Electricians on building sites, in quarries and at events feed machines through heavy rubber cable. They need a straight, rewirable industrial plug, sold without cable, for three phases, neutral, earth and a pilot contact. It lies in rain and mud at -25 to +40 °C. Users connect it with wet gloves. Electricians wire it on site with common hand tools, and nobody should be able to open it or loosen its cable by hand.

It mates with IEC 60309-2 sockets, earth at 6 h, which fix these sizes:
- Shroud 69.5 mm outside, 61.5 mm inside at its floor, 67 mm deep, with a key 6 mm wide.
- Four contacts of 8 mm and an earth of 10 mm, 72° apart on a 36.5 mm circle, standing 66 and 67 mm above the floor. A central 6 mm pilot stands 30 mm.
- Locking ramps for two lugs, 25 mm wide and 86 mm apart, within a clear bore of 98 mm.
- A sealing rim from 69.5 to 84.6 mm in diameter.
- On some sockets, a lid that hooks behind a catch opposite the key.

| Need | Target or limit |
|---|---|
| Volume | 40,000 a year |
| Factory cost, with tooling over five years | €16 at most |
| Rating | 400 V, 63 A |
| Temperature rise at terminals | 50 K at most |
| Sealing, mated and locked | IP67 |
| Parts that enclose live metal | flame class V-0 |
| Cable | rubber, 18 to 34 mm |
| Power cores | flexible, 6 to 16 mm² |
| Pull on the cable | 275 N |
| Push on the contacts, all together | 275 N |
| Twist by hand, trying to open it | withstands 5 Nm |
| Length | 270 mm at most |
| Diameter | 130 mm at most |
| Mass without cable | 1,000 g at most |

---

**1. What the socket and the cable demand**

The socket settles the front of the plug. My freedom starts behind the shroud. Three cases size the rest:

- A 275 N pull on the cable must reach the socket without loading a terminal.
- A 275 N push on the contacts must reach the hand without loading a snap hook.
- A 5 Nm twist on the rear nut gives about 150 N at a lock 33 mm from the axis.

The cable range is the awkward target: the clamp must close by 16 mm in diameter and still fit in 270 mm of length.

**2. A screwed hood, not two half shells**

Half shells would open the whole plug at once. But from the flange to the cable entry they would need two straight seams of about 165 mm, each meeting a round seal at both ends. I use a front part with a threaded neck and a one-piece hood. One O-ring, 64 x 2.5 mm, seals them. Its groove is 65.3 mm across and the hood's bore 69 mm, so the cord has 1.85 mm of room and is squeezed by a quarter.

The thread is 68 x 3 mm, moulded in, with 10.5 mm engaged. Both pieces are flame-retardant PA6. Aluminium has more than twice the density, needs bonding to earth and costs more to finish.

**3. Drawing the plug against the socket's rim**

A free ring carries the two lugs. Its inner shoulder pushes the flange forward, so a TPE seal, 3 mm thick, meets the rim without being twisted. Behind a short lead-in, each lug's rear face rises 1 mm in 21.6 mm, or 2.7°. Friction holds that slope, so I leave out a return spring.

Under 275 N each lug takes 138 N. With the force at its tip, 6 mm from the root, a lug 25 mm wide and 3 mm thick sees 138 x 6 / 37.5 = 22 MPa. The seal's preload adds to this; it and the creep it causes have to be worked out before release.

Two wings of 20 mm would help a gloved hand but bring the ring to about 150 mm. Six studded rubber pads with flutes between them keep it at 114 mm.

**4. Brass pins with a separate clamping frame**

Each power pole is one turned brass pin from tip to terminal. A phase pin has 50 mm², so 1.3 A/mm². From the tip to the end of its collar it loses about 0.45 W at 63 A. Copper would save a fraction of a watt and cost more in metal and turning.

A bored pin end is the simplest terminal, but a 16 mm² flexible core needs a 6.9 mm gauge to pass. A 7.2 mm bore in the 10 mm collar leaves 1.4 mm of wall, little more than one M6 thread. A 15 mm bar would cure that with 2.25 times the metal. Instead the pin ends in a flat tail, 3 mm thick, inside a closed steel frame:

- The frame opens 7.2 mm and closes to 0.5 mm.
- Its 4 mm roof gives the M6 screw up to four threads, and still three when the frame is closed.
- The screw bears on the tail; the frame presses the core against the tail's other side.
- At 2.5 Nm the clamping force is about 2.5 / (0.14 x 0.006) = 3,000 N.

Sintering forms the closed frame without milling. Hardened steel suits its small section. The tail's 23 mm² carries 2.8 A/mm²; the steel only clamps. The pilot's core is thin, so a 3 mm bore and an M3 screw suffice there.

**5. Keeping the plugging force off the hooks**

A carrier of glass-filled PBT gives each pole its own chamber. A cover closes it, stops the pins and guides the cores. Two hooks hold the cover in the neck while the hood is off. They catch only about 0.8 mm deep, so they should not take the push.

Six ribs in the hood stand 0.3 mm behind the cover, and the hooks have 0.4 mm of play, so at nominal sizes the ribs take the load first. Moulding tolerances can use up that 0.1 mm, so the hooks' windows must grow rearward. Each touches over about 1.6 x 1.6 mm: 275 / 15.4 = 18 MPa. The M6 screws lie behind the end of the neck, so removing the hood bares them.

**6. Gripping the cable apart from sealing it**

One rubber ring could do both. In a 52 mm pocket, a ring that closes from 34 to 18 mm must lose 35% of its length, since rubber keeps its volume. It would creep, and the grip would fade with the seal.

I use an acetal collet with four toothed fingers. The nut draws it back by up to 15 mm, in five turns. Ramps of 21.5° in the hood move each finger inward by 15 x 7 / 17.8 = 5.9 mm at its cam, and about twice that at its tip. The teeth close from 34.8 to about 11 mm. A pull on the cable draws the fingers further up the ramps.

Behind a hood of this length, these 50 mm fingers would bring the plug to nearly 290 mm. Inside it they use the space behind the terminals. The nut bears on the hood and stays in place, so the length is the same with every cable.

An EPDM grommet seals the cable with five lips, from 14 to 30 mm. The installer tears off those that are too small. A second O-ring, 57 x 2.5 mm, seals the nut on the hood. Neither depends on how tight the nut is.

**7. Two identical bars against unscrewing**

One acetal slide locks the hood to the flange; another locks the nut to the hood. They enter 2.3 and 3.2 mm deep, and a screwdriver draws either back by 4 mm. Five notches in the flange, spread over about 64°, and sixteen round the nut let both pieces be locked close to where they come tight. Sharing one slide saves a mould.

**8. Processes at 40,000 a year**

| Family | Process | What it asks |
|---|---|---|
| Front part, hood, ring, nut | injection moulding | drafted bores; side slides or unscrewing cores for threads |
| Face seal and three grips | TPE second shot | beds that end at steps, low studs |
| Carrier, cover, collet, slides | injection moulding | open undercuts, rounded hinge roots |
| Cable seal | compression moulding | flash away from the lips |
| Pins | turning from bar, milled tails (the pilot is drilled and tapped instead), nickel plating | collar at bar size |
| Frames | sintering, drilling, tapping, hardening, zinc plating | one constant section |

Bought: two EPDM O-rings, five M6 x 10 and one M3 x 5 set screws.

**9. Order of assembly**

1. Mould the face seal and the grips onto their pieces.
2. Load the pins into the carrier. Start the screws in the frames and the pilot, and slide the frames over the tails.
3. Fit the neck's O-ring. Push the carrier into the front part, earth at the key, and snap on the cover.
4. Fit both slides and the rear O-ring to the hood. Insert the collet from the front.
5. Button the cable seal into the nut, and screw the nut on the collet.
6. Pass the ring's lugs through the flange's gaps from behind. Screw on the hood and push the slides home.
7. Gauge the pins and test the insulation.

**10. Verdicts, trade-offs and what stays open**

| Target | Verdict |
|---|---|
| Socket sizes | missed: the ring's bore narrows from 98 to 97.5 mm at its shoulder and must keep 98 mm there; the rest met; the shroud's bore opens from 61.5 to 62.7 mm at the rim for draft |
| Lid's catch | a fin on the hood, opposite the key only in the middle notch; how much turn the lids allow has to be worked out |
| Volume | met: in 2,000 hours that is a plug every 3 minutes, and a moulding cycle takes about one |
| Cost | not costed; moulded threads, the shared slide, small brass bars and sintered frames serve it, but pieces, tooling and assembly must be priced against €16 |
| 400 V, 63 A; 50 K | to be tested |
| IP67, -25 to +40 °C | to be tested |
| V-0 round live metal | met: front part, carrier, cover and hood |
| Cable 18 to 34 mm | met: teeth 34.8 to 11 mm, and a lip for each size |
| Cores 6 to 16 mm² | missed: the frame spans them, 7.2 to 0.5 mm, but a core can enter beside it; see below |
| Cable pull | to be tested |
| Push on contacts | to be tested; ribs at 18 MPa, bending of the cover not settled, hooks need more play |
| 5 Nm by hand | to be tested; see below; the slides' detents have to be worked out against bare fingers |
| Wet gloves, site tools | grip to be tested; hex keys and a screwdriver suffice |
| Length, diameter | met: 243 of 270 mm and 114 of 130 mm |
| Mass | met: 880 of 1,000 g |

- The collet is the main risk. The fingers carry the pull only together and backed by the cable. Their hinges reach an estimated 4% strain on the thinnest cables and will keep some set. Pulls on aged collets at -25 °C must settle their thickness.
- A 36 mm cable would enter only by springing the teeth outward.
- In the outer flange notches the slide stands askew and bears on a corner. The stress there under 5 Nm has to be worked out; if it's too high, the notch walls must follow the slide's sides.
- The frames have no tongue, so a core can enter beside one that isn't fully open, stay loose however tight the screw is, and burn the terminal or leave the machine without earth. Before release, each terminal must get a guard that admits the core only between frame and tail, wherever the frame stands. A rigid plate on the frame has no room: it would have to cover about 7 mm when the frame is closed, and withdraw into less than 0.5 mm when it is open. A spring strip, anchored in the cover and lifted by the frame, could follow it, but may take no more than 0.3 mm of the 7.2 mm opening, or the 6.9 mm gauge won't pass. Its anchorage, its bend and its stiffness against a pushed core have to be worked out and tried with the thinnest and thickest cores. The model doesn't have these guards yet.

design.py (build123d, millimetres) builds the pieces and their assembly, and ends with product, the parts list, where each made piece names the folder of its shop programs. Part 1 of 2:

FILE: design.py
"""Watertight industrial plug to IEC 60309-2: 63 A, 400 V, 3P+N+E with pilot, earth at 6 h."""
from functools import cache
from itertools import pairwise
from math import cos, degrees, radians, sin, tan

from build123d import *


# The round pieces have z along the plug toward the socket, and x toward the key. Sections are (radius, z).
DRAFT = 0.6

# Mating face: IEC 60309-2, 63 A, five poles
SHROUD_R, SHROUD_BORE_R, FLOOR_Z = 34.75, 30.75, -67
POLES, PIN_CIRCLE_R = 5, 18.25
PHASE_D, EARTH_D, PILOT_D = 8, 10, 6
PHASE_L, EARTH_L, PILOT_L = 66, 67, 30
KEY_W, KEY_L, KEY_R = 6, 16, 40.75

# Front part, from the shroud's rim
PANEL_W, PANEL_L, PANEL_Z, PANEL_DEPTH = 17, 56, -34.5, 0.5
FLANGE_R, FLANGE_Z, FLANGE_T, PASS_R, PASS_FLAT = 45, -74.5, 3.5, 42.7, 40.8
FACE_SEAL_R, FACE_SEAL_T = 42.3, 3  # covers the key way in the rim of an IEC 60309-2 socket
NECK_R, NECK_PITCH, NECK_THREAD_Z, NECK_END = 34, 3, -86, -99.5
NECK_BORE_R, LEDGE_R, LEDGE_T, LAND_R = 30.5, 28.5, 2.5, 34.3
NECK_BORE = [(NECK_BORE_R + 0.3, NECK_END), (NECK_BORE_R, FLOOR_Z - LEDGE_T)]
ORING_BORE, ORING_CORD, ORING_R, ORING_Z, GROOVE_W = 64, 2.5, 32.65, -82.2, 3.4  # stretched 2%, squeezed 25%
WINDOW_W, WINDOW_H, WINDOW_Z, INDEX_W = 9, 4, -91.4, 2.4
FLANGE_NOTCHES, NOTCH_PITCH = 5, 10

# Bayonet ring, from its front face
RING_Z, RING_L, RING_R, RING_BORE_R, RING_LIP_R = -53, 37, 57, 49, 54.5
LUG_R, LUG_W, CROWN_H = 43, 25, 1.5
SHOULDER_R, SHOULDER_Z, SHOULDER_T = 41.3, -25.2, 3.5
RING_BOND = [(RING_LIP_R, 0), (RING_LIP_R, -2.5), (52.7, -2.5), (51.8, -RING_L)]
RING_PAD = [(56, -11), (54.5, -36)]

# Studded grips
PADS, PAD_HALF_ANGLES, PAD_STEP = 6, (19, 11), 1.1
STUD_R, STUD_H, STUD_PITCH, STUDS_ROUND_HOOD, HOOD_STUD_ROWS = 1.2, 0.6, 3.5, 56, 34

# Hood, from its mouth
HOOD_Z, HOOD_L, HOOD_R, SKIN_T, SKIN_Z = FLANGE_Z - FLANGE_T, 127, 37.5, 1.5, -42
HOOD_FLARE = [(HOOD_R, -27.5), (35.5, -34), (34.4, -41)]
WAIST, TAIL_BAND = (30.1, -108), (38.6, -120.3)
HOOD_FLANK = [HOOD_FLARE[-1], (33.2, -56), (32.4, -68), (31.7, -80), (31.2, -90), (30.7, -99), WAIST]
HARD_PANEL = [(58, -41), (30.5, -47.5), (13, -84)]  # (angle from its middle, z)
FIN_R, FIN_Z, FIN_W, FIN_WEB = 48, -44.5, 6, 3
FIN_NOSE, FIN_BACK = (-36, -12), [(-FIN_R, FIN_Z), (-39, FIN_Z - 0.5), (-31.5, FIN_Z - 3.5)]
COLLAR_R, COLLAR_Z, COLLAR_T = 48.3, -4, 3
MOUTH_R, MOUTH_THREAD = 34.5, (NECK_THREAD_Z - HOOD_Z - NECK_PITCH, -24.5)  # a pitch to spare at each end
SEAT_R, SEAT_Z, SEAT_T, SKIRT_R, SKIRT_BORE_R, BED_END = 24.3, -121, 3, 36, 33.4, -108.5
BORE_STEP = (30.5, -40.8)  # 0.3 behind the carrier's cover
HOOD_BORE = [(26.25, SEAT_Z), (26.45, -106), (29.4, -56), BORE_STEP, (31.3, BORE_STEP[1]), (32.2, -34), (32.3, -26), (NECK_R, MOUTH_THREAD[1])]
TAIL_R, TAIL_BORE_R, TAIL_END, TAIL_SHOULDER_R, POCKET_Z = 29.4, 26.65, -145, 31, -116
TAIL_ORING_BORE, TAIL_ORING_Z, ORING_RIBS, ORING_RIB_W = 57, -135, 24, 1.8  # stretched 3%, squeezed 25%
RAMP, RAMP_W, RAMP_ANGLE, GUIDE_RIB_W, GUIDE_RIB_L = [(27, -104.4), (20, -122.2)], 3.6, 22.5, 2.4, 21

# Locking slides, from the underside of the head's bearing face
SLIDE_W, GUIDE_W, HEAD_L, HEAD_H = 10.4, 17, 5, 5
SLIDE_L, SLIDE_T, BAR_W, BOLT_W, SLIDE_TRAVEL, THROAT_L = 26.6, 2.4, 7, 6, 4, 10
ARM_W, ARM_ROOT, ARM_END, DETENT_H = 2.3, -1, -12.5, 0.85
BARB_W, BARB_ROOT, BARB_END, BARB_H = 1.2, -21, -THROAT_L - SLIDE_TRAVEL, 1.1
GLAND_SLIDE_R, GLAND_SLIDE_Z = 32, -104
HOOD_SLIDE_R, HOOD_SLIDE_Z = 38, -24.3
GLAND_SLIDE = Pos(GLAND_SLIDE_R, 0, GLAND_SLIDE_Z)
HOOD_SLIDE = Plane((0, HOOD_SLIDE_R, HOOD_SLIDE_Z), x_dir=(0, 1, 0), z_dir=(0, 0, -1)).location
GLAND_GUIDE = [(30.5, GLAND_SLIDE_Z), (SKIRT_R + 0.2, GLAND_SLIDE_Z), (SKIRT_R + 0.2, -HOOD_L), (33, -HOOD_L), (33, -118), (30.5, -114)]
HOOD_GUIDE = [(35.5, HOOD_SLIDE_Z), (42.3, HOOD_SLIDE_Z), (42.3, COLLAR_Z), (39.9, COLLAR_Z), (39.8, -0.5), (35.5, -0.5)]

# Gland nut, from its rim, with the cable seal in its floor
NUT_Z, NUT_L, NUT_R, NOTCHES = HOOD_Z - HOOD_L - 0.4, 37.5, 38.5, 16
NUT_BOND = [(36.3, 0), (35.7, -11.5), (34.4, -15), (34, -34.5), (31.5, -NUT_L)]
NUT_PAD = [(38.3, -8), (36.8, -34)]
NUT_FLOOR, NUT_NOSE = 2.7 - NUT_L, HOOD_Z + SEAT_Z - SEAT_T - NUT_Z
NUT_BORE = [(30.3, NUT_FLOOR), (30.55, -9.5), (31.25, -9.3), (31.3, -5.3), (32.5, -2), (32.6, 0)]  # leads in over the O-ring
DRAW_R, DRAW_PITCH, NUT_THREAD, BOSS_R = 24, 3, (-2, -33), 26.4
ENTRY_R, ENTRY_T, RECESS_R = 20.3, 2.5, 24.5
SEAL_BORES, LIP_L, LIP_T, TEAR_T = (30, 26, 22, 18, 14), 2.5, 1.5, 0.8  # each for cables 2 to 6 mm thicker
SEAL_Z, SEAL_FLANGE_T, BEAD_R, SEAL_SQUEEZE = NUT_Z + NUT_THREAD[1], 2, 22.2, 0.3

# Collet, from the root of its fingers; their outlines are (x, z)
COLLET_Z, CLAMP_TRAVEL, SHANK_L, SHANK_BORE_R, CABLE_R = HOOD_Z - 132, 15, 10, 20, 18.2
FINGERS, FINGER_L, FINGER_W, CHANNEL_R, CHANNEL_W = 4, 50, 10, RAMP[1][0] - 0.2, RAMP_W + 0.6
HINGE_L, HINGE_W, HINGE_T, HINGE_FILLET = 9, 18, (2.1, 1.3), 2  # thickest at its root, for an even strain
FINGER_BACK = [(CABLE_R + HINGE_T[0], 0), (CABLE_R + HINGE_T[1], HINGE_L - 2), (CABLE_R + HINGE_T[1], HINGE_L), (22.5, HINGE_L + 3),
               (25.7, 23), (25.7, 32), (21.5, FINGER_L)]
CAM_R, CAM_AT, CAM_L = 5, (21.3, 27), 4
TEETH, TOOTH_R, TOOTH_PITCH = 3, 17.4, 3
PRONG_R, PRONG_FLAT, PRONG_W, HOOK_R, HOOK_L = 22, 18.5, 9, 26, 3.5
HOOK_Z = HOOD_Z + SEAT_Z + CLAMP_TRAVEL - COLLET_Z

# Contact insert, from the shroud's floor
CARRIER_L, PLATE_T, CHAMBER_R, CHAMBER_W, CHAMBER_CORNER, CHAMBER_WALL = 49, 3, 6.6, 12.2, 4.4, 1.5
CARRIER_FLANK = [(NECK_BORE_R - 0.25, -LEDGE_T), (NECK_BORE_R + 0.05, -33)]
KEEPER_R, KEEPER_BORE_R, KEEPER_END, DRIVER_SLOT = 32, 30.85, -42, 4.8
PHASE_BAR, EARTH_BAR, PILOT_BAR = 10, 12, 9  # the pins' collars
TAIL_D, TAIL_T, TAIL_L, PIN_CHAMFER = 7.8, 3, 18.2, 0.3
PIN_END, PILOT_END, PILOT_BORE, PILOT_BORE_L, PILOT_SCREW_Z = 0.1 - CARRIER_L, -64.9, 3, 7, -61.5
FRAME_W, FRAME_L, FRAME_OPEN, FRAME_Z = 8, 14, 7.2, -38  # passes the 6.9 mm gauge for 16 mm2 flexible
FRAME_WALL, FRAME_FLOOR, FRAME_ROOF, FRAME_CORNER = 1.6, 2.5, 4, 4
FRAME_H, FRAME_TRAVEL = FRAME_OPEN + TAIL_T + 0.05, FRAME_OPEN - 0.5
SCREW_D, SCREW_L, SCREW_PITCH, PILOT_SCREW_D, PILOT_SCREW_L, PILOT_PITCH = 6, 10, 1, 3, 5, 0.5
PILOT_TRAVEL, PILOT_RECESS = PILOT_BORE - 0.25, 0.8
COVER_R, COVER_T, SPIGOT_H, TOWER_L, LEG_ANGLE, LEG_W, LEG_L = 29.9, 2.5, 3.7, 18, 108, 8.4, 23
WIRE_R, WIRE_WAY, CUP_BORE, CUP_WALL, CUP_L = PIN_CIRCLE_R - (TAIL_T + FRAME_OPEN) / 2, 7.4, 10, 1.4, 8
LEG_BACK = [(COVER_R, 0), (30.7, LEG_L), (31.5, LEG_L)]
TOWER_BORE = [(PILOT_BAR / 2 + 0.3, 0), (PILOT_BAR / 2 + 0.15, 2 - TOWER_L)]


def turned(*section):
    """A solid of revolution about z."""
    with BuildPart() as body:
        with BuildSketch(Plane.XZ):
            Polygon(*section, align=None)
        revolve(axis=Axis.Z)
    return body.part


def web(width, *outline):
    """An (x, z) outline, extruded evenly to both sides."""
    with BuildPart() as body:
        with BuildSketch(Plane.XZ):
            Polygon(*outline, align=None)
        extrude(amount=width / 2, both=True)
    return body.part


def tube(r0, r1, z0, z1):
    return turned((r0, z0), (r1, z0), (r1, z1), (r0, z1))


def ribs(count, r0, r1, width, z, height, start=0):
    """Drafted radial ribs that stand on the level z."""
    with BuildPart() as body:
        with BuildSketch():
            with PolarLocations((r0 + r1) / 2, count):
                Rectangle(r1 - r0, width)
        extrude(amount=abs(height), taper=DRAFT)
    return Pos(0, 0, z) * Rot(0, 0, start) * Rot(180 if height < 0 else 0, 0, 0) * body.part


def between(line, z):
    """The first coordinate of a falling line of points at the level z."""
    (a, z0), (b, z1) = next((span for span in pairwise(line) if z >= span[1][1]), line[-2:])
    return a + (b - a) * (z - z0) / (z1 - z0)


def studs(flank, places):
    """Low studs on a turned flank, at (angle, z)."""
    with BuildPart() as stud:
        ConvexPolyhedron([(STUD_H, 0, 0), *[(-0.1, y * STUD_R, z * STUD_R) for y, z in ((1, 0), (0, 1), (-1, 0), (0, -1))]])
    return [Rot(0, 0, a) * Pos(between(flank, z), 0, z) * stud.part for a, z in places]


def padded(sleeve, cone):
    """Sinks flutes into a grip, and studs the tapered pads that stand between them."""
    (r0, z0), (r1, z1) = cone
    w0, w1 = (r * sin(radians(180 / PADS - a)) for r, a in zip((r0, r1), PAD_HALF_ANGLES))
    layer = turned((r0 + PAD_STEP, z0 + 2), (r0 - PAD_STEP, z0 - 2), (r1 - PAD_STEP - 0.3, z1 - 5), (r0 + PAD_STEP, z1 - 5))
    with BuildPart() as flute:
        for y, flare in ((r0 - 8, -2), (r0 + 2, 1.5)):
            with BuildSketch(Plane.XZ.offset(y)):
                Polygon((-w0 - flare, z0 + 1), (w0 + flare, z0 + 1), (w1 + 1.5 + flare, z1 - 4), (-w1 - 1.5 - flare, z1 - 4), align=None)
        loft(ruled=True)
        add(layer, mode=Mode.INTERSECT)
    places = []
    for row in range(int((z0 - z1 - 2) / (STUD_PITCH / 2)) + 1):
        z = z0 - 1.2 - row * STUD_PITCH / 2
        step = degrees(STUD_PITCH / 2 / between(cone, z))
        edge = between([*zip(PAD_HALF_ANGLES, (z0, z1))], z) - 0.75 * step
        places += [(pad * 360 / PADS + k * step, z) for pad in range(PADS) for k in range(row % 2 - 12, 13, 2) if abs(k) * step < edge]
    with BuildPart() as grip:
        add(sleeve)
        with PolarLocations(0, PADS):
            add(flute.part, mode=Mode.SUBTRACT)
        add(studs(cone, places))
    return grip.part


@cache
def make_front_part():
    with BuildPart() as front:
        with BuildSketch(Plane.XZ) as section:
            Polygon((SHROUD_BORE_R + 0.6, 0), (SHROUD_R, 0), (SHROUD_R, FLANGE_Z), (FLANGE_R, FLANGE_Z), (FLANGE_R, HOOD_Z),
                    (LAND_R, HOOD_Z), (LAND_R, NECK_THREAD_Z + 1.5), (NECK_R, NECK_THREAD_Z + 1), (NECK_R, NECK_END),
                    *NECK_BORE, (LEDGE_R, FLOOR_Z - LEDGE_T),
                    (LEDGE_R, FLOOR_Z), (SHROUD_BORE_R, FLOOR_Z), align=None)
            fillet(section.vertices().group_by(Axis.Y)[-1], 0.8)
            with Locations((ORING_R + ORING_CORD, ORING_Z)):
                Rectangle(2 * ORING_CORD, GROOVE_W, mode=Mode.SUBTRACT)
        revolve(axis=Axis.Z)
        # key, cored from both sides
        with BuildSketch() as key:
            with Locations((KEY_R, 0)):
                Rectangle(KEY_R - SHROUD_R + 1.5, KEY_W, align=(Align.MAX, Align.CENTER))
            fillet(key.vertices().group_by(Axis.X)[-1], 2.5)
        extrude(amount=-KEY_L)
        with Locations([(SHROUD_R + 2.2, side * KEY_W / 2, -KEY_L / 2) for side in (1, -1)]):
            Box(2.6, 4, KEY_L - 4, mode=Mode.SUBTRACT)
        # sunk label panel
        with BuildSketch(Plane.XZ):
            with Locations((0, PANEL_Z)):
                RectangleRounded(PANEL_W, PANEL_L, 2)
        panel = extrude(amount=FLANGE_R, mode=Mode.PRIVATE)
        add(panel & tube(SHROUD_R - PANEL_DEPTH, KEY_R, 0, FLOOR_Z), mode=Mode.SUBTRACT)
        # gaps in the flange pass the ring's lugs, and their flats lead its ribs back onto the rim
        with Locations((0, PASS_FLAT + 5), (0, -PASS_FLAT - 5)):
            gaps = Box(2 * FLANGE_R, 10, -2 * NECK_END, mode=Mode.PRIVATE)
        add(gaps & tube(PASS_R, RING_BORE_R, FLOOR_Z, ORING_Z), mode=Mode.SUBTRACT)
        # a row of notches, so that the slide finds one where the hood is tight
        with Locations((0, HOOD_SLIDE_R, HOOD_Z)), GridLocations(NOTCH_PITCH, 0, FLANGE_NOTCHES, 1):
            notches = Box(BOLT_W + 1, HOOD_SLIDE_R, 5, mode=Mode.PRIVATE)
        add(notches & tube(HOOD_SLIDE_R - 0.4, RING_BORE_R, FLOOR_Z, ORING_Z), mode=Mode.SUBTRACT)
        # windows for the cover's hooks, rib that keys the carrier
        with Locations((LEG_BACK[1][0] * cos(radians(LEG_ANGLE)), 0, WINDOW_Z)):
            Box(WINDOW_W, 3 * NECK_R, WINDOW_H, mode=Mode.SUBTRACT)
        add(ribs(1, LEDGE_R + 0.3, NECK_BORE_R + 1, INDEX_W, FLOOR_Z - LEDGE_T, -12))
    return front.part


def make_face_seal():
    with BuildPart() as seal:
        with BuildSketch():
            Circle(FACE_SEAL_R)
        extrude(amount=FACE_SEAL_T, taper=2)
        fillet(seal.edges().sort_by(Axis.Z)[-1], 0.2)
        Hole(SHROUD_R)
    return seal.part


def crown():
    """The rise of the ring's rim at its two lugs."""
    half = LUG_W / 2
    return web(3 * RING_LIP_R, (-half - 4.5, 0), (half + 4.5, 0), (half + 0.5, CROWN_H), (-half - 0.5, CROWN_H))


@cache
def make_bayonet_ring():
    back = SHOULDER_Z - SHOULDER_T
    with BuildPart() as ring:
        add(turned((RING_BORE_R, 0), *RING_BOND, (RING_BORE_R, -RING_L), (RING_BORE_R - 0.25, back), (SHOULDER_R, back),
                   (SHOULDER_R, SHOULDER_Z), (RING_BORE_R - 0.25, SHOULDER_Z), (RING_BORE_R, -2.8)))
        fillet(ring.edges().filter_by(GeomType.CIRCLE).sort_by_distance((RING_BORE_R, 0, SHOULDER_Z))[0], 1)
        add(crown() & tube(RING_BORE_R, RING_LIP_R, 0, CROWN_H))
        # two lugs for the ramps of an IEC 60309-2 socket
        add(Box(LUG_W, 3 * RING_LIP_R, RING_L, mode=Mode.PRIVATE) & tube(LUG_R, RING_BORE_R + 1, CROWN_H, -4))
        add(lug_windows(), mode=Mode.SUBTRACT)
        # ribs that centre it on the flange, and ribs that key the grip
        add(ribs(PADS, FLANGE_R + 0.25, RING_BORE_R + 1, 2, SHOULDER_Z, 3.5))
        add(ribs(PADS, RING_BORE_R + 1, 53.3, 2, RING_BOND[1][1], -30))
    return ring.part


def lug_windows():
    """The room behind each lug, with a lead-in and a self-locking slope, open through the shoulder"""
    half = LUG_W / 2 + 0.3
    ramp = web(30, (-half, -0.3), (4 - half, -1.5), (half, -2.5), (half + 0.5, -RING_L), (-half - 0.5, -RING_L))
    room = turned((LUG_R - 0.1, 0), (RING_BORE_R, 0), (RING_BORE_R, -2.8), (RING_BORE_R + 0.4, -RING_L), (LUG_R - 0.3, -RING_L))
    window = Pos(0, LUG_R) * ramp & room
    return [window, Rot(0, 0, 180) * window]


def make_ring_grip():
    with BuildPart() as sleeve:
        add(turned(*RING_BOND, (53.5, -RING_L), *RING_PAD[::-1], (RING_R, -4), (RING_R, -1), (RING_R - 0.7, 0)))
        add(crown() & turned((RING_LIP_R, 0), (RING_R - 0.7, 0), (RING_R - 1.1, CROWN_H), (RING_LIP_R, CROWN_H)))
        add(make_bayonet_ring(), mode=Mode.SUBTRACT)
    return padded(sleeve.part, RING_PAD)


def hard_panels():
    """Two wedges whose walls stand square on the hood's flank, along the rubber's edge."""
    with BuildPart() as wedges:
        for y in (12, 36):
            half = [(y * tan(radians(angle)), z) for angle, z in [(HARD_PANEL[0][0], 0), *HARD_PANEL]]
            with BuildSketch(Plane.XZ.offset(y)) as panel:
                Polygon(*[(-x, z) for x, z in half], *half[::-1], align=None)
                fillet(panel.vertices().sort_by(Axis.Y)[:4], y / 12)
        loft(ruled=True)
        mirror(about=Plane.XZ)
    return wedges.part


@cache
def jacket():
    """The layer of the hood that is rubber: all behind the flare but the two hard panels."""
    flank = [(between(HOOD_FLANK, SKIN_Z), SKIN_Z), *HOOD_FLANK[1:]]
    bond = [(r - SKIN_T, z) for r, z in flank[:-1]] + [(WAIST[0] - SKIN_T, BED_END)]
    with BuildPart() as layer:
        add(turned(*flank, TAIL_BAND, (TAIL_BAND[0], 0.6 - HOOD_L), (TAIL_BAND[0] - 0.6, -HOOD_L), (SKIRT_R, -HOOD_L),
                   (SKIRT_R, TAIL_BAND[1]), *bond[::-1]))
        add(hard_panels(), mode=Mode.SUBTRACT)
    return layer.part


def slide_way():
    """A slide's tunnel: one straight wall takes the load; past the throat, the other steps back for detent and barb"""
    with BuildPart() as way:
        for z, length, step in ((0, THROAT_L, 0), (-THROAT_L, SLIDE_L - THROAT_L, BARB_H)):
            play = 0.3 - 2 * z * tan(radians(DRAFT))
            with BuildSketch(Plane.XY.offset(z)):
                with Locations((SLIDE_T / 2, step / 2)):
                    Rectangle(SLIDE_T + play, SLIDE_W + step + play)
            extrude(amount=-length, taper=-DRAFT)
    return way.part


@cache
def make_hood():
    collar_back, seat_back, shoulder = COLLAR_Z - COLLAR_T, SEAT_Z - SEAT_T, TAIL_ORING_Z + GROOVE_W / 2
    with BuildPart() as hood:
        with BuildSketch(Plane.XZ):
            with BuildLine():
                ThreePointArc(*HOOD_FLARE)
                Polyline(*HOOD_FLANK, (SKIRT_R, TAIL_BAND[1]), (SKIRT_R, -HOOD_L),
                         (SKIRT_BORE_R + 0.1, -HOOD_L), (SKIRT_BORE_R, -120.5), (TAIL_R + 1, POCKET_Z), (TAIL_R + 0.2, POCKET_Z),
                         (TAIL_R - 0.1, TAIL_END + 2), (TAIL_R - 0.8, TAIL_END),
                         (TAIL_BORE_R + 0.25, TAIL_END), (TAIL_BORE_R, seat_back), (SEAT_R, seat_back), (SEAT_R, SEAT_Z), *HOOD_BORE,
                         (NECK_R, MOUTH_THREAD[0]), (MOUTH_R - 0.06, MOUTH_THREAD[0] + 0.5), (MOUTH_R + 0.02, -2), (MOUTH_R + 1, 0),
                         (HOOD_R - 0.1, 0), (HOOD_R, COLLAR_Z), (COLLAR_R, COLLAR_Z), (COLLAR_R, collar_back + 0.4), (HOOD_R, collar_back), HOOD_FLARE[0])
            make_face()
        revolve(axis=Axis.Z)
        add(jacket(), mode=Mode.SUBTRACT)
        # fin that a socket's lid hooks behind
        add(web(FIN_WEB, FIN_NOSE, (-FIN_R, FIN_Z + 4), *FIN_BACK))
        add(web(FIN_W, *FIN_BACK, *[(x, z + 1.8) for x, z in FIN_BACK[::-1]]))
        # guides of the two slides
        add(web(GUIDE_W, *GLAND_GUIDE))
        add(Rot(0, 0, 90) * web(GUIDE_W, *HOOD_GUIDE))
        with Locations(GLAND_SLIDE, HOOD_SLIDE):
            add(slide_way(), mode=Mode.SUBTRACT)
        # ribs that back the gland's O-ring and centre the nut
        add(ribs(ORING_RIBS, TAIL_R - 1, TAIL_SHOULDER_R + 0.2, ORING_RIB_W, POCKET_Z + 0.5, shoulder - POCKET_Z - 0.5, 180 / ORING_RIBS))
        # ramps that close the collet's fingers, and ribs that keep it from turning
        slope = web(2 * RAMP_W, *RAMP, (RAMP[1][0], seat_back), (RAMP[0][0], seat_back))
        ramp = slope & ribs(1, CABLE_R, TAIL_R, RAMP_W, seat_back, RAMP[0][1] - seat_back + 1)
        with PolarLocations(0, FINGERS, RAMP_ANGLE):
            add(ramp)
        add(ribs(FINGERS, SEAT_R + 0.05, 27.5, GUIDE_RIB_W, SEAT_Z, GUIDE_RIB_L, RAMP_ANGLE + 180 / FINGERS))
        # ribs that back the contact insert against the plugging force
        top = BORE_STEP[1]
        with PolarLocations(0, 6):
            add(web(1.6, (28.2, top), (32, top), (28.3, top - 50), (27.7, top - 50)))
    return hood.part


def ticks(z, length):
    """Marks on hood and nut, which line up where the slide can lock."""
    return ribs(NOTCHES, NUT_R - 0.5, NUT_R + 1.5, 0.8, z, length, 180 / NOTCHES)


def make_hood_grip():
    places = []
    for row in range(HOOD_STUD_ROWS):
        z = WAIST[1] + 2.5 + row * STUD_PITCH / 2
        for k in range(STUDS_ROUND_HOOD):
            angle = (k + row % 2 / 2) * 360 / STUDS_ROUND_HOOD
            x, y = (between(HOOD_FLANK, z) * f(radians(angle)) for f in (cos, sin))
            by_panel = z > HARD_PANEL[-1][1] - 4.5 and abs(angle % 180 - 90) < between(HARD_PANEL, z + 4) + 5
            by_slide = x > 0 and abs(y) < GUIDE_W / 2 + 2.5 and z < GLAND_SLIDE_Z + 14
            by_fin = x < 0 and abs(y) < FIN_W and z > FIN_Z - 5
            on_label = x < -22 and z < WAIST[1] + 10
            if not (by_panel or by_slide or by_fin or on_label):
                places.append((angle, z))
    with BuildPart() as grip:
        add(jacket())
        # cheeks that shield the gland's slide
        add(web(GUIDE_W + 2.4, (29, GLAND_SLIDE_Z + 6), (37.2, GLAND_SLIDE_Z), (37.2, TAIL_BAND[1]), (29, WAIST[1])))
        with Locations(GLAND_SLIDE * Pos(-0.15, 0, 0)):
            Box(10, SLIDE_W + 3, 10, align=(Align.MIN, Align.CENTER, Align.MIN), mode=Mode.SUBTRACT)
        add(make_hood(), mode=Mode.SUBTRACT)
        add(GLAND_SLIDE * slide_way(), mode=Mode.SUBTRACT)
        add(ticks(-HOOD_L, 2.5), mode=Mode.SUBTRACT)
        add(studs(HOOD_FLANK, places))
    return grip.part


def make_locking_slide():
    """A stiff bar that ends in the bolt. A steep detent holds it home until a screwdriver draws it, and a sprung barb ends its travel."""
    edge, shoulder = SLIDE_W / 2, SLIDE_TRAVEL - SLIDE_L
    arm = [(edge, 0.1 - THROAT_L), (edge + DETENT_H, -THROAT_L - 0.3), (edge - 0.1, ARM_END), (edge - 1.7, ARM_END),
           (edge - ARM_W, ARM_ROOT), (BAR_W - edge, ARM_ROOT)]
    barb = [(BAR_W - edge, BARB_ROOT), (edge - BARB_W, BARB_ROOT), (edge + BARB_H - BARB_W, BARB_END), (edge + BARB_H, BARB_END), (edge, BARB_ROOT)]
    bolt = [(edge, shoulder), (BOLT_W / 2, shoulder), (BOLT_W / 2, 0.4 - SLIDE_L), (BOLT_W / 2 - 0.4, -SLIDE_L)]
    with BuildPart() as slide:
        with BuildSketch(Plane.YZ):
            Polygon((-edge, 1), *[(-y, z) for y, z in bolt], *(arm + barb + bolt)[::-1], (edge, 1), align=None)
        extrude(amount=SLIDE_T, dir=(1, 0, 0))
        with BuildSketch(Plane.YZ):
            Rectangle(SLIDE_W + 2.4, HEAD_L, align=(Align.CENTER, Align.MIN))
        extrude(amount=HEAD_H, taper=DRAFT)
        chamfer(slide.edges().group_by(Axis.X)[-1].sort_by(Axis.Z)[-1], 1.8)
        # screwdriver slot
        with BuildSketch(Plane.YZ.offset(HEAD_H)):
            with Locations((0, 1.9)):
                Rectangle(7, 1.4)
        extrude(amount=-3, taper=2, mode=Mode.SUBTRACT)
    return slide.part


@cache
def make_gland_nut():
    """Its threaded boss draws the collet back and bears on the hood's seat, so the nut lies against the hood with any cable."""
    lip_back = NUT_THREAD[1] - ENTRY_T
    entry = [(RECESS_R, -NUT_L), (RECESS_R, lip_back), (ENTRY_R, lip_back), (ENTRY_R, NUT_THREAD[1])]
    boss = [(DRAW_R, NUT_THREAD[1]), (DRAW_R, NUT_THREAD[0]), (SEAT_R, NUT_NOSE), (BOSS_R, NUT_NOSE), (BOSS_R + 0.4, NUT_FLOOR)]
    with BuildPart() as nut:
        add(turned(*NUT_BOND, *entry, *boss, *NUT_BORE))
        # notches for the slide
        add(ribs(NOTCHES, TAIL_SHOULDER_R, GLAND_SLIDE_R + SLIDE_T + 0.3, BOLT_W + 0.6, 0, -SLIDE_TRAVEL), mode=Mode.SUBTRACT)
        # ribs that key the grip
        add(ribs(PADS, 33.5, 35.3, 2, -12, -20))
    return nut.part


def make_nut_grip():
    with BuildPart() as sleeve:
        with BuildSketch(Plane.XZ):
            with BuildLine():
                Polyline(NUT_PAD[1], NUT_PAD[0], (NUT_R, -0.6), (NUT_R - 0.6, 0), *NUT_BOND, (33, -NUT_L))
                RadiusArc(NUT_PAD[1], (33, -NUT_L), 4)
            make_face()
        revolve(axis=Axis.Z)
        add(make_gland_nut(), mode=Mode.SUBTRACT)
        add(ticks(0, -5), mode=Mode.SUBTRACT)
    return padded(sleeve.part, NUT_PAD)


def cable_way():
    """The collet's bore, from its back to the teeth: round, with a flat under each finger and each prong"""
    with BuildPart() as way:
        with BuildSketch(Plane.XY.offset(-SHANK_L)):
            Circle(SHANK_BORE_R + 0.1)
            Rectangle(2 * CABLE_R + 0.2, 2 * CABLE_R + 0.2, mode=Mode.INTERSECT)
            with PolarLocations(PRONG_FLAT, FINGERS, 180 / FINGERS):
                Rectangle(PRONG_R - PRONG_FLAT, PRONG_W, align=(Align.MIN, Align.CENTER), mode=Mode.SUBTRACT)
        extrude(amount=SHANK_L + FINGER_L - TEETH * TOOTH_PITCH, taper=DRAFT)
    return way.part


def finger():
    """A stiff channel on a short hinge. The cam between its flanges rides on the hood's ramp"""
    first = FINGER_L - TEETH * TOOTH_PITCH
    teeth = [point for k in range(TEETH, 0, -1) for point in ((CABLE_R, first + k * TOOTH_PITCH), (TOOTH_R, first + k * TOOTH_PITCH - 0.2))]
    face = [(CABLE_R + 0.1 - (SHANK_L + first) * tan(radians(DRAFT)), first), (TOOTH_R, first - 1), (TOOTH_R, -1)]
    half = [(HINGE_W / 2, -1), (HINGE_W / 2, HINGE_L + 1), (FINGER_W / 2, 20), (FINGER_W / 2, FINGER_L + 1)]
    with BuildPart() as body:
        with BuildSketch(Plane.XZ) as outline:
            Polygon(*FINGER_BACK, *teeth, *face, (DRAW_R, -1), (DRAW_R, 0), align=None)
            fillet(outline.vertices().sort_by_distance(FINGER_BACK[0])[0], HINGE_FILLET)
        extrude(amount=HINGE_W, both=True)
        # the root's fillet stays inside the crests of the nut's thread
        add(tube(PRONG_R, 2 * DRAW_R, -1, HINGE_L / 2), mode=Mode.SUBTRACT)
        with BuildSketch(Plane.YZ.offset(TOOTH_R - 1)):
            Polygon(*half, *[(-y, z) for y, z in half[::-1]], align=None)
        extrude(amount=10, taper=DRAFT, mode=Mode.INTERSECT)
        with BuildSketch(Plane.YZ.offset(CHANNEL_R)):
            with GridLocations((FINGER_W + CHANNEL_W) / 2 - 0.1, 0, 3, 1), Locations((0, HINGE_L)):
                Rectangle(CHANNEL_W, FINGER_L, align=(Align.CENTER, Align.MIN))
        extrude(amount=8, taper=-DRAFT, mode=Mode.SUBTRACT)
        with BuildSketch(Plane.XZ):
            with Locations(CAM_AT):
                Circle(CAM_R)
            with Locations((CABLE_R + 1, CAM_AT[1] + 0.8)):
                Rectangle(2 * CAM_R, CAM_L, align=(Align.MIN, Align.MAX), mode=Mode.INTERSECT)
        extrude(amount=CHANNEL_W / 2 + 0.2, both=True)
    return body.part


def make_collet():
    top, bore = HOOK_Z + HOOK_L, PRONG_FLAT - 1
    prongs = turned((bore, 0), (PRONG_R, 0), (PRONG_R, HOOK_Z), (HOOK_R, HOOK_Z), (HOOK_R, top), (bore, top))
    with BuildPart() as collet:
        add(turned((0, 0), (DRAW_R, 0), (DRAW_R, 1.8 - SHANK_L), (DRAW_R - 1.8, -SHANK_L), (0, -SHANK_L)))
        with PolarLocations(0, FINGERS):
            add(finger())
        # grooves that pass the ramps
        with PolarLocations(CHANNEL_R, FINGERS):
            Box(10, CHANNEL_W, 2 * SHANK_L, align=(Align.MIN, Align.CENTER, Align.CENTER), mode=Mode.SUBTRACT)
        # prongs whose forked hooks run on the hood's ribs and stop on its seat
        add(prongs & ribs(FINGERS, TOOTH_R, TAIL_R, PRONG_W, 0, top + 1, 180 / FINGERS))
        add(hook_forks(), mode=Mode.SUBTRACT)
        add(cable_way(), mode=Mode.SUBTRACT)
    return collet.part


def hook_forks():
    return ribs(FINGERS, SEAT_R - 0.25, TAIL_R, GUIDE_RIB_W + 0.4, HOOK_Z + HOOK_L, -HOOK_L, 180 / FINGERS)


def seal_bore():
    """The inside of the cable seal, from its back to its smallest lip."""
    lips = [(d / 2, 6 + (k + end) * LIP_L) for k, d in enumerate(SEAL_BORES) for end in (0, 1)]
    return [(CABLE_R + 1.3, -ENTRY_T - SEAL_FLANGE_T), (CABLE_R, -ENTRY_T), (CABLE_R, 0.5), *lips]


def make_cable_seal():
    """A grommet, buttoned into the nut's floor. The cable stretches one of five lips."""
    bore, seat, flange_r = seal_bore(), ENTRY_R + SEAL_SQUEEZE, RECESS_R - 0.3
    backs = [(r + LIP_T, z + TEAR_T) for r, z in bore[3:]]
    return turned(*bore, (bore[-1][0] + 0.5, backs[-1][1]), *backs[::-1], (CABLE_R + 1, SEAL_FLANGE_T), (BEAD_R - 1, SEAL_FLANGE_T), (BEAD_R, 1), (BEAD_R, 0),
                  (seat, 0), (seat, SEAL_SQUEEZE - ENTRY_T), (flange_r, SEAL_SQUEEZE - ENTRY_T), (flange_r, bore[0][1]))


def make_contact_carrier():
    """A floor with five walled chambers and a centre well. A slotted keeper over each chamber holds its screw captive"""
    (rim, _), (_, keeper_z) = CARRIER_FLANK
    half = 180 / POLES
    with BuildPart() as carrier:
        add(turned((0, 0), (LEDGE_R - 0.25, 0), (LEDGE_R - 0.2, -LEDGE_T), *CARRIER_FLANK, (KEEPER_R, keeper_z), (KEEPER_R - 0.1, KEEPER_END),
                   (COVER_R, KEEPER_END), (COVER_R - 0.2, -CARRIER_L), (0, -CARRIER_L)))
        with BuildSketch(Plane.XY.offset(-CARRIER_L)) as rooms:
            with PolarLocations((CHAMBER_W / 2 + CHAMBER_WALL) / sin(radians(half)), POLES, half):
                Polygon((0, 0), *[(28 * cos(radians(a)), 28 * sin(radians(a))) for a in (-half, half)], align=None)
            fillet(rooms.vertices(), 1.2)
            Circle(CHAMBER_R - CHAMBER_WALL + 0.1)
        extrude(amount=CARRIER_L - PLATE_T, taper=DRAFT, mode=Mode.SUBTRACT)
        # the earth's chamber bulges round its thicker collar
        with Locations((PIN_CIRCLE_R, 0, -(CARRIER_L + PLATE_T) / 2)):
            r = EARTH_BAR / 2 + 0.15
            Cone(r + 0.5 + CHAMBER_WALL, r + 1 + CHAMBER_WALL, CARRIER_L - PLATE_T)
            Cone(r + 0.5, r, CARRIER_L - PLATE_T, mode=Mode.SUBTRACT)
        with BuildSketch(Plane.XY.offset(-CARRIER_L)):
            with PolarLocations(CHAMBER_R, POLES):
                RectangleRounded(rim, CHAMBER_W, CHAMBER_CORNER, align=(Align.MIN, Align.CENTER))
        chambers = extrude(amount=CARRIER_L - PLATE_T, taper=DRAFT, mode=Mode.PRIVATE)
        add(chambers & turned((0, 0), (KEEPER_BORE_R - 0.5, 0), (KEEPER_BORE_R, -CARRIER_L), (0, -CARRIER_L)), mode=Mode.SUBTRACT)
        add(ribs(POLES, LEDGE_R, NECK_R, DRIVER_SLOT, KEEPER_END, FRAME_Z + DRIVER_SLOT / 2 - KEEPER_END), mode=Mode.SUBTRACT)
        add(turned((LEDGE_R - 2, -LEDGE_T), (rim - 0.1, -LEDGE_T), (rim - 0.2, -5), (LEDGE_R - 1.8, -5)))
        # key way, and the holes in which the pins float
        with Locations((rim, 0)):
            Box(2 * (rim - LEDGE_R), INDEX_W + 0.3, 12, mode=Mode.SUBTRACT)
        for place, d in zip(PolarLocations(PIN_CIRCLE_R, POLES).locations + [Pos()], [EARTH_D, *[PHASE_D] * 4, PILOT_D]):
            with Locations(place):
                Hole(d / 2 + 0.1, 2 * PLATE_T)
    return carrier.part


def pilot_channel():
    """The pilot's screw lies in it: it keys the pin, and keeps the screw captive"""
    return ribs(1, 0, PILOT_BORE / 2 + PILOT_SCREW_L + 0.4, PILOT_SCREW_D + 0.6, 0, CARRIER_L + PILOT_SCREW_Z - 2, 180)


def make_carrier_cover():
    """Plugs the chambers, holds the pins' tails and hooks into the front part"""
    with BuildPart() as cover:
        add(turned(*TOWER_BORE, (2, TOWER_BORE[1][1]), (2.5, -TOWER_L), (6.5, -TOWER_L), (6.7, -COVER_T), (COVER_R - 0.1, -COVER_T), (COVER_R, 0)))
        with BuildSketch():
            RectangleRounded(16, CHAMBER_W - 0.5, CHAMBER_CORNER - 0.25, align=(Align.MIN, Align.CENTER))
        spigot = extrude(amount=SPIGOT_H, taper=1, mode=Mode.PRIVATE)
        with PolarLocations(CHAMBER_R + 0.25, POLES):
            add(spigot)
        with BuildSketch(Plane.XY.offset(SPIGOT_H)):
            with PolarLocations(PIN_CIRCLE_R, POLES):
                Rectangle(TAIL_T + 0.4, TAIL_D + 0.4)
        extrude(amount=-SPIGOT_H, taper=1, mode=Mode.SUBTRACT)
        # wire ways, each behind a funnel in a cup that takes the core's insulation and any stray strand
        with BuildSketch(Plane.XY.offset(SPIGOT_H)):
            with PolarLocations(WIRE_R + 0.4, POLES):
                RectangleRounded(WIRE_WAY + 1.1, WIRE_WAY + 0.3, 2.8)
        extrude(amount=-SPIGOT_H, taper=1, mode=Mode.SUBTRACT)
        r, mouth = CUP_BORE / 2, -COVER_T - CUP_L
        with PolarLocations(WIRE_R, POLES):
            add(turned((0, -COVER_T), (r + CUP_WALL + 0.2, -COVER_T), (r + CUP_WALL, mouth), (0, mouth)))
        add(turned((6, -COVER_T), (8.6, -COVER_T), (8.4, mouth), (6, mouth)))
        with PolarLocations(WIRE_R, POLES):
            add(turned((0, 0), (WIRE_WAY / 2, 0), (WIRE_WAY / 2, -0.5), (r - 0.1, -COVER_T), (r, mouth), (0, mouth)), mode=Mode.SUBTRACT)
        # shroud over the pilot's screw, with a slot for its key
        add(ribs(1, 5, 8.3, PILOT_SCREW_D + 3.2, -COVER_T, COVER_T - TOWER_L, 180) & tube(0, COVER_R, mouth, -TOWER_L))
        add(pilot_channel(), mode=Mode.SUBTRACT)
        add(ribs(1, 5.5, 10, 2.2, -TOWER_L, TOWER_L + CARRIER_L + PILOT_SCREW_Z + 1.3, 180), mode=Mode.SUBTRACT)
        # two hooked legs
        hoop = turned(*LEG_BACK, (31.5, LEG_L + 0.5), (30.2, LEG_L + 3.5), (29, LEG_L + 3.5), (COVER_R - 2.5, 0))
        for side in (1, -1):
            add(hoop & ribs(1, 25, NECK_R, LEG_W, 0, LEG_L + 5, side * LEG_ANGLE))
    return cover.part


def pin_blank(d, bar, length, end, tail_d=None):
    """A round-nosed pin with a long collar behind the carrier's floor."""
    r, collar = d / 2, bar / 2
    back = [(collar, end + TAIL_L), (tail_d / 2, end + TAIL_L), (tail_d / 2, end)] if tail_d else [(collar, end)]
    with BuildPart() as pin:
        with BuildSketch(Plane.XZ) as section:
            Polygon((0, length), (r, length), (r, -PLATE_T), (collar, -PLATE_T), *back, (0, end), align=None)
            fillet(section.vertices().group_by(Axis.Y)[-1].sort_by(Axis.X)[-1], d / 4)
            chamfer(section.vertices().group_by(Axis.Y)[0].sort_by(Axis.X)[-1], PIN_CHAMFER)
        revolve(axis=Axis.Z)
    return pin.part


def power_pin(d, bar, length):
    with BuildPart() as pin:
        add(pin_blank(d, bar, length, PIN_END, TAIL_D))
        with BuildSketch(Plane.XY.offset(PIN_END)):
            with GridLocations(TAIL_T + TAIL_D, 0, 2, 1):
                Rectangle(TAIL_D, TAIL_D)
        extrude(amount=TAIL_L, mode=Mode.SUBTRACT)
    return pin.part


def make_phase_pin():
    return power_pin(PHASE_D, PHASE_BAR, PHASE_L)


def make_earth_pin():
    return power_pin(EARTH_D, EARTH_BAR, EARTH_L)


def make_pilot_pin():
    with BuildPart() as pin:
        add(pin_blank(PILOT_D, PILOT_BAR, PILOT_L, PILOT_END))
        with Locations((0, 0, PILOT_END)):
            Hole(PILOT_BORE / 2, PILOT_BORE_L)
        with BuildSketch(Plane.YZ.offset(PILOT_BORE / 2 + PILOT_RECESS)):
            with Locations((0, PILOT_SCREW_Z)):
                Circle((PILOT_SCREW_D - PILOT_PITCH) / 2)
        extrude(amount=-PILOT_BAR, mode=Mode.SUBTRACT)
        with BuildSketch(Plane.YZ.offset(PILOT_BORE / 2 + 0.05)):
            with Locations((0, PILOT_SCREW_Z)):
                Circle(PILOT_SCREW_D / 2)
        extrude(amount=-PILOT_BAR, mode=Mode.SUBTRACT)
    return pin.part


def frame_section():
    """From the inside of the frame's floor"""
    with BuildSketch() as window:
        Rectangle(FRAME_H, FRAME_W, align=(Align.MIN, Align.CENTER))
        fillet(window.vertices().group_by(Axis.X)[0], 1.5)
        fillet(window.vertices().group_by(Axis.X)[-1], 0.5)
    with BuildSketch() as section:
        with Locations((-FRAME_FLOOR, 0)):
            RectangleRounded(FRAME_FLOOR + FRAME_H + FRAME_ROOF, FRAME_W + 2 * FRAME_WALL, FRAME_CORNER, align=(Align.MIN, Align.CENTER))
        add(window.sketch, mode=Mode.SUBTRACT)
    return section.sketch


def make_terminal_frame():
    """A closed, hardened cage for 6 to 16 mm2. At 2.5 Nm its screw clamps the core with 3000 N"""
    with BuildPart() as frame:
        extrude(frame_section(), amount=FRAME_L / 2, both=True)
        with Locations(Plane.YZ.offset(FRAME_H + FRAME_ROOF)):
            Hole(SCREW_D / 2, FRAME_ROOF + 1)
    return frame.part


def make_set_screw(d, length):
    """ISO 4026."""
    with BuildPart() as screw:
        Cylinder(d / 2, length, align=(Align.CENTER, Align.CENTER, Align.MAX))
        chamfer(screw.edges().sort_by(Axis.Z)[0], 0.12 * d)
        with BuildSketch():
            RegularPolygon(d / 4, 6, major_radius=False)
        extrude(amount=-0.39 * length, mode=Mode.SUBTRACT)
    return screw.part


# The plug lies along +x with its key down.
PLUG = Pos(0, 0, RING_R) * Rot(0, 90, 0)


def at(z):
    return PLUG * Pos(0, 0, z)


def thread(male, r, pitch, z0, z1):
    return {"male": male, "d": 2 * r, "pitch": pitch, "from": [0, 0, z0], "to": [0, 0, z1]}

FRONT_THREADS = [thread(True, NECK_R, NECK_PITCH, NECK_THREAD_Z, NECK_END)]
HOOD_THREADS = [thread(False, NECK_R, NECK_PITCH, *MOUTH_THREAD)]
COLLET_THREADS = [thread(True, DRAW_R, DRAW_PITCH, 0, -SHANK_L)]
NUT_THREADS = [thread(False, DRAW_R, DRAW_PITCH, *NUT_THREAD)]

if __name__ == "__main__":
    poles = [at(FLOOR_Z) * place for place in PolarLocations(PIN_CIRCLE_R, POLES)]
    screws = [pole * Pos(TAIL_T / 2 + SCREW_L, 0, FRAME_Z) * Rot(0, 90, 0) for pole in poles]
    pilot_screw = at(FLOOR_Z + PILOT_SCREW_Z) * Rot(0, -90, 0) * Pos(0, 0, PILOT_BORE / 2 + PILOT_SCREW_L)
    guides = [at(HOOD_Z) * place for place in (HOOD_SLIDE, GLAND_SLIDE)]
    collet = at(COLLET_Z) * Rot(0, 0, RAMP_ANGLE)
    phase_pin, frame, screw, slide = make_phase_pin(), make_terminal_frame(), make_set_screw(SCREW_D, SCREW_L), make_locking_slide()
    assembly = Compound(children=[
        at(0) * make_front_part(),  # Front part-1
        at(FLANGE_Z) * make_face_seal(),  # Face seal-1
        at(ORING_Z) * Torus(ORING_R + ORING_CORD / 2, ORING_CORD / 2),  # O-ring-1
        at(FLOOR_Z) * make_contact_carrier(),  # Contact carrier-1
        at(FLOOR_Z - CARRIER_L) * make_carrier_cover(),  # Carrier cover-1
        poles[0] * make_earth_pin(),  # Earth pin-1
        *[pole * phase_pin for pole in poles[1:]],  # Phase pin
        at(FLOOR_Z) * make_pilot_pin(),  # Pilot pin-1
        *[pole * Pos(-TAIL_T / 2 - FRAME_OPEN, 0, FRAME_Z) * frame for pole in poles],  # Terminal frame
        *[place * screw for place in screws],  # Terminal screw
        pilot_screw * make_set_screw(PILOT_SCREW_D, PILOT_SCREW_L),  # Pilot screw-1
        at(RING_Z) * make_bayonet_ring(),  # Bayonet ring-1
        at(RING_Z) * make_ring_grip(),  # Ring grip-1
        at(HOOD_Z) * make_hood(),  # Hood-1
        at(HOOD_Z) * make_hood_grip(),  # Hood grip-1
        *[guide * slide for guide in guides],  # Locking slide
        at(HOOD_Z + TAIL_ORING_Z) * Torus(TAIL_R + ORING_CORD / 2, ORING_CORD / 2),  # Gland O-ring-1
        collet * make_collet(),  # Collet-1
        at(SEAL_Z) * make_cable_seal(),  # Cable seal-1
        at(NUT_Z) * make_gland_nut(),  # Gland nut-1
        at(NUT_Z) * make_nut_grip(),  # Nut grip-1
    ])

    def made(name, material, finish, **more):
        return {name: {"folder": name.lower().replace(" ", "_"), "material": material, "finish": finish, **more}}

    def joint(name, kind, on, place, **more):
        """A joint along the z of a place; it moves the body of its own name."""
        return {"name": name, "type": kind, "on": on, "moves": name, "at": place.position, "axis": Plane(place).z_dir, **more}

    def limb(n, name, width, root, end, angle):
        """A spring arm of the slide n, which bends toward the bar."""
        way, guide = 1 if end > root else -1, guides[n - 1]
        z0, z1 = sorted((root + 0.1 * way, end + 0.5 * way))
        return {"name": f"{name} {n}", "of": f"Locking slide-{n}", "box": [[-1, 2.4, z0], [4, 7, z1]], "range": [0, angle],
                "at": (guide * Pos(SLIDE_T / 2, (SLIDE_W - width) / 2, root + 0.1 * way)).position, "axis": way * Plane(guide).x_dir}

    def finger_limb(n):
        """The collet's finger n, which bends inward at its hinge."""
        turn, root = Rot(0, 0, n * 360 / FINGERS), HINGE_L / 2
        room = (turn * web(HINGE_W + 1, (TOOTH_R - 0.5, root), (TAIL_R, root), (TAIL_R, FINGER_L + 1))).bounding_box()
        hinge = collet * turn * Pos((CABLE_R + CHANNEL_R) / 2, 0, root)
        return {"name": f"finger {n}", "of": "Collet-1", "box": [room.min, room.max], "range": [0, 16.5], "at": hinge.position, "axis": -Plane(hinge).y_dir}

    def put(copies, way, travel):
        return {"put": copies, "from": way, "travel": travel}

    def with_screw(copy, screw, place, travel):
        """The screw is started first; then both go into the carrier."""
        return [{"group": copy.lower(), "steps": [{"put": [copy]}, put([screw], Plane(place).z_dir, 12)]}, put([f"@{copy.lower()}"], REAR, travel)]

    GREY, RUBBER, FRONT, REAR = "#8b8d96 plastic", "#54575b rubber", [1, 0, 0], [-1, 0, 0]
    numbers, fingers = range(1, POLES + 1), range(1, FINGERS + 1)
    pins = ["Earth pin-1", *[f"Phase pin-{n}" for n in numbers[:-1]]]
    clamp_turn, screw_turn = 360 * CLAMP_TRAVEL / DRAW_PITCH, 360 * FRAME_TRAVEL / SCREW_PITCH
    hood_turn = -360 * 16
    product = {
        "name": "CEE industrial plug 63 A, 5-pin, IP67",
        "yearly": 40000,
        "pieces": {
            **made("Front part", "PA6 V0", "#b02e22 plastic", threads=FRONT_THREADS),
            **made("Face seal", "TPE", "black rubber"),
            **made("Contact carrier", "PBT-GF30 V0", "black plastic"),
            **made("Carrier cover", "PBT-GF30 V0", "black plastic"),
            **made("Earth pin", "brass C360", "nickel"),
            **made("Phase pin", "brass C360", "nickel"),
            **made("Pilot pin", "brass C360", "nickel"),
            **made("Terminal frame", "sintered steel", "zinc steel"),
            **made("Bayonet ring", "PA6", GREY),
            **made("Ring grip", "TPE", RUBBER),
            **made("Hood", "PA6 V0", GREY, threads=HOOD_THREADS),
            **made("Hood grip", "TPE", RUBBER),
            **made("Locking slide", "acetal (POM)", "black plastic"),
            **made("Cable seal", "rubber EPDM", "black rubber"),
            **made("Collet", "acetal (POM)", "black plastic", threads=COLLET_THREADS),
            **made("Gland nut", "PA6", "#54575b plastic", threads=NUT_THREADS),
            **made("Nut grip", "TPE", RUBBER),
            "O-ring": {"bought": f"ORING {ORING_BORE}x{ORING_CORD}", "material": "rubber EPDM"},
            "Gland O-ring": {"bought": f"ORING {TAIL_ORING_BORE}x{ORING_CORD}", "material": "rubber EPDM"},
            "Terminal screw": {"bought": f"ISO4026 M{SCREW_D}x{SCREW_L}", "finish": "zinc steel"},
            "Pilot screw": {"bought": f"ISO4026 M{PILOT_SCREW_D}x{PILOT_SCREW_L}", "finish": "zinc steel"},
        },
        "bodies": {
            "front": ["Front part-1"],
            "bayonet": ["Bayonet ring-1", "Ring grip-1"],
            "hood": ["Hood-1", "Hood grip-1", "Gland O-ring-1"],
            "hood lock": ["Locking slide-1"],
            "gland lock": ["Locking slide-2"],
            "nut": ["Gland nut-1", "Nut grip-1", "Cable seal-1"],
            "clamp": ["Collet-1"],
            "pilot screw": ["Pilot screw-1"],
            **{f"frame {n}": [f"Terminal frame-{n}"] for n in numbers},
            **{f"screw {n}": [f"Terminal screw-{n}"] for n in numbers},
        },
        "joins": [
            ["Face seal-1", "Front part-1", "overmould"],
            ["Ring grip-1", "Bayonet ring-1", "overmould"],
            ["Hood grip-1", "Hood-1", "overmould"],
            ["Nut grip-1", "Gland nut-1", "overmould"],
            ["Carrier cover-1", "Front part-1", "snap"],
            ["Cable seal-1", "Gland nut-1", "snap"],
            # 1.8 mm tight on the tail, between the hood's ribs and the step in the nut
            ["Gland O-ring-1", "Hood-1", "press"],
            # the slides are only kept captive by their snaps, and move on their joints
            ["Locking slide-1", "Hood-1", "snap"],
            ["Locking slide-2", "Hood-1", "snap"],
        ],
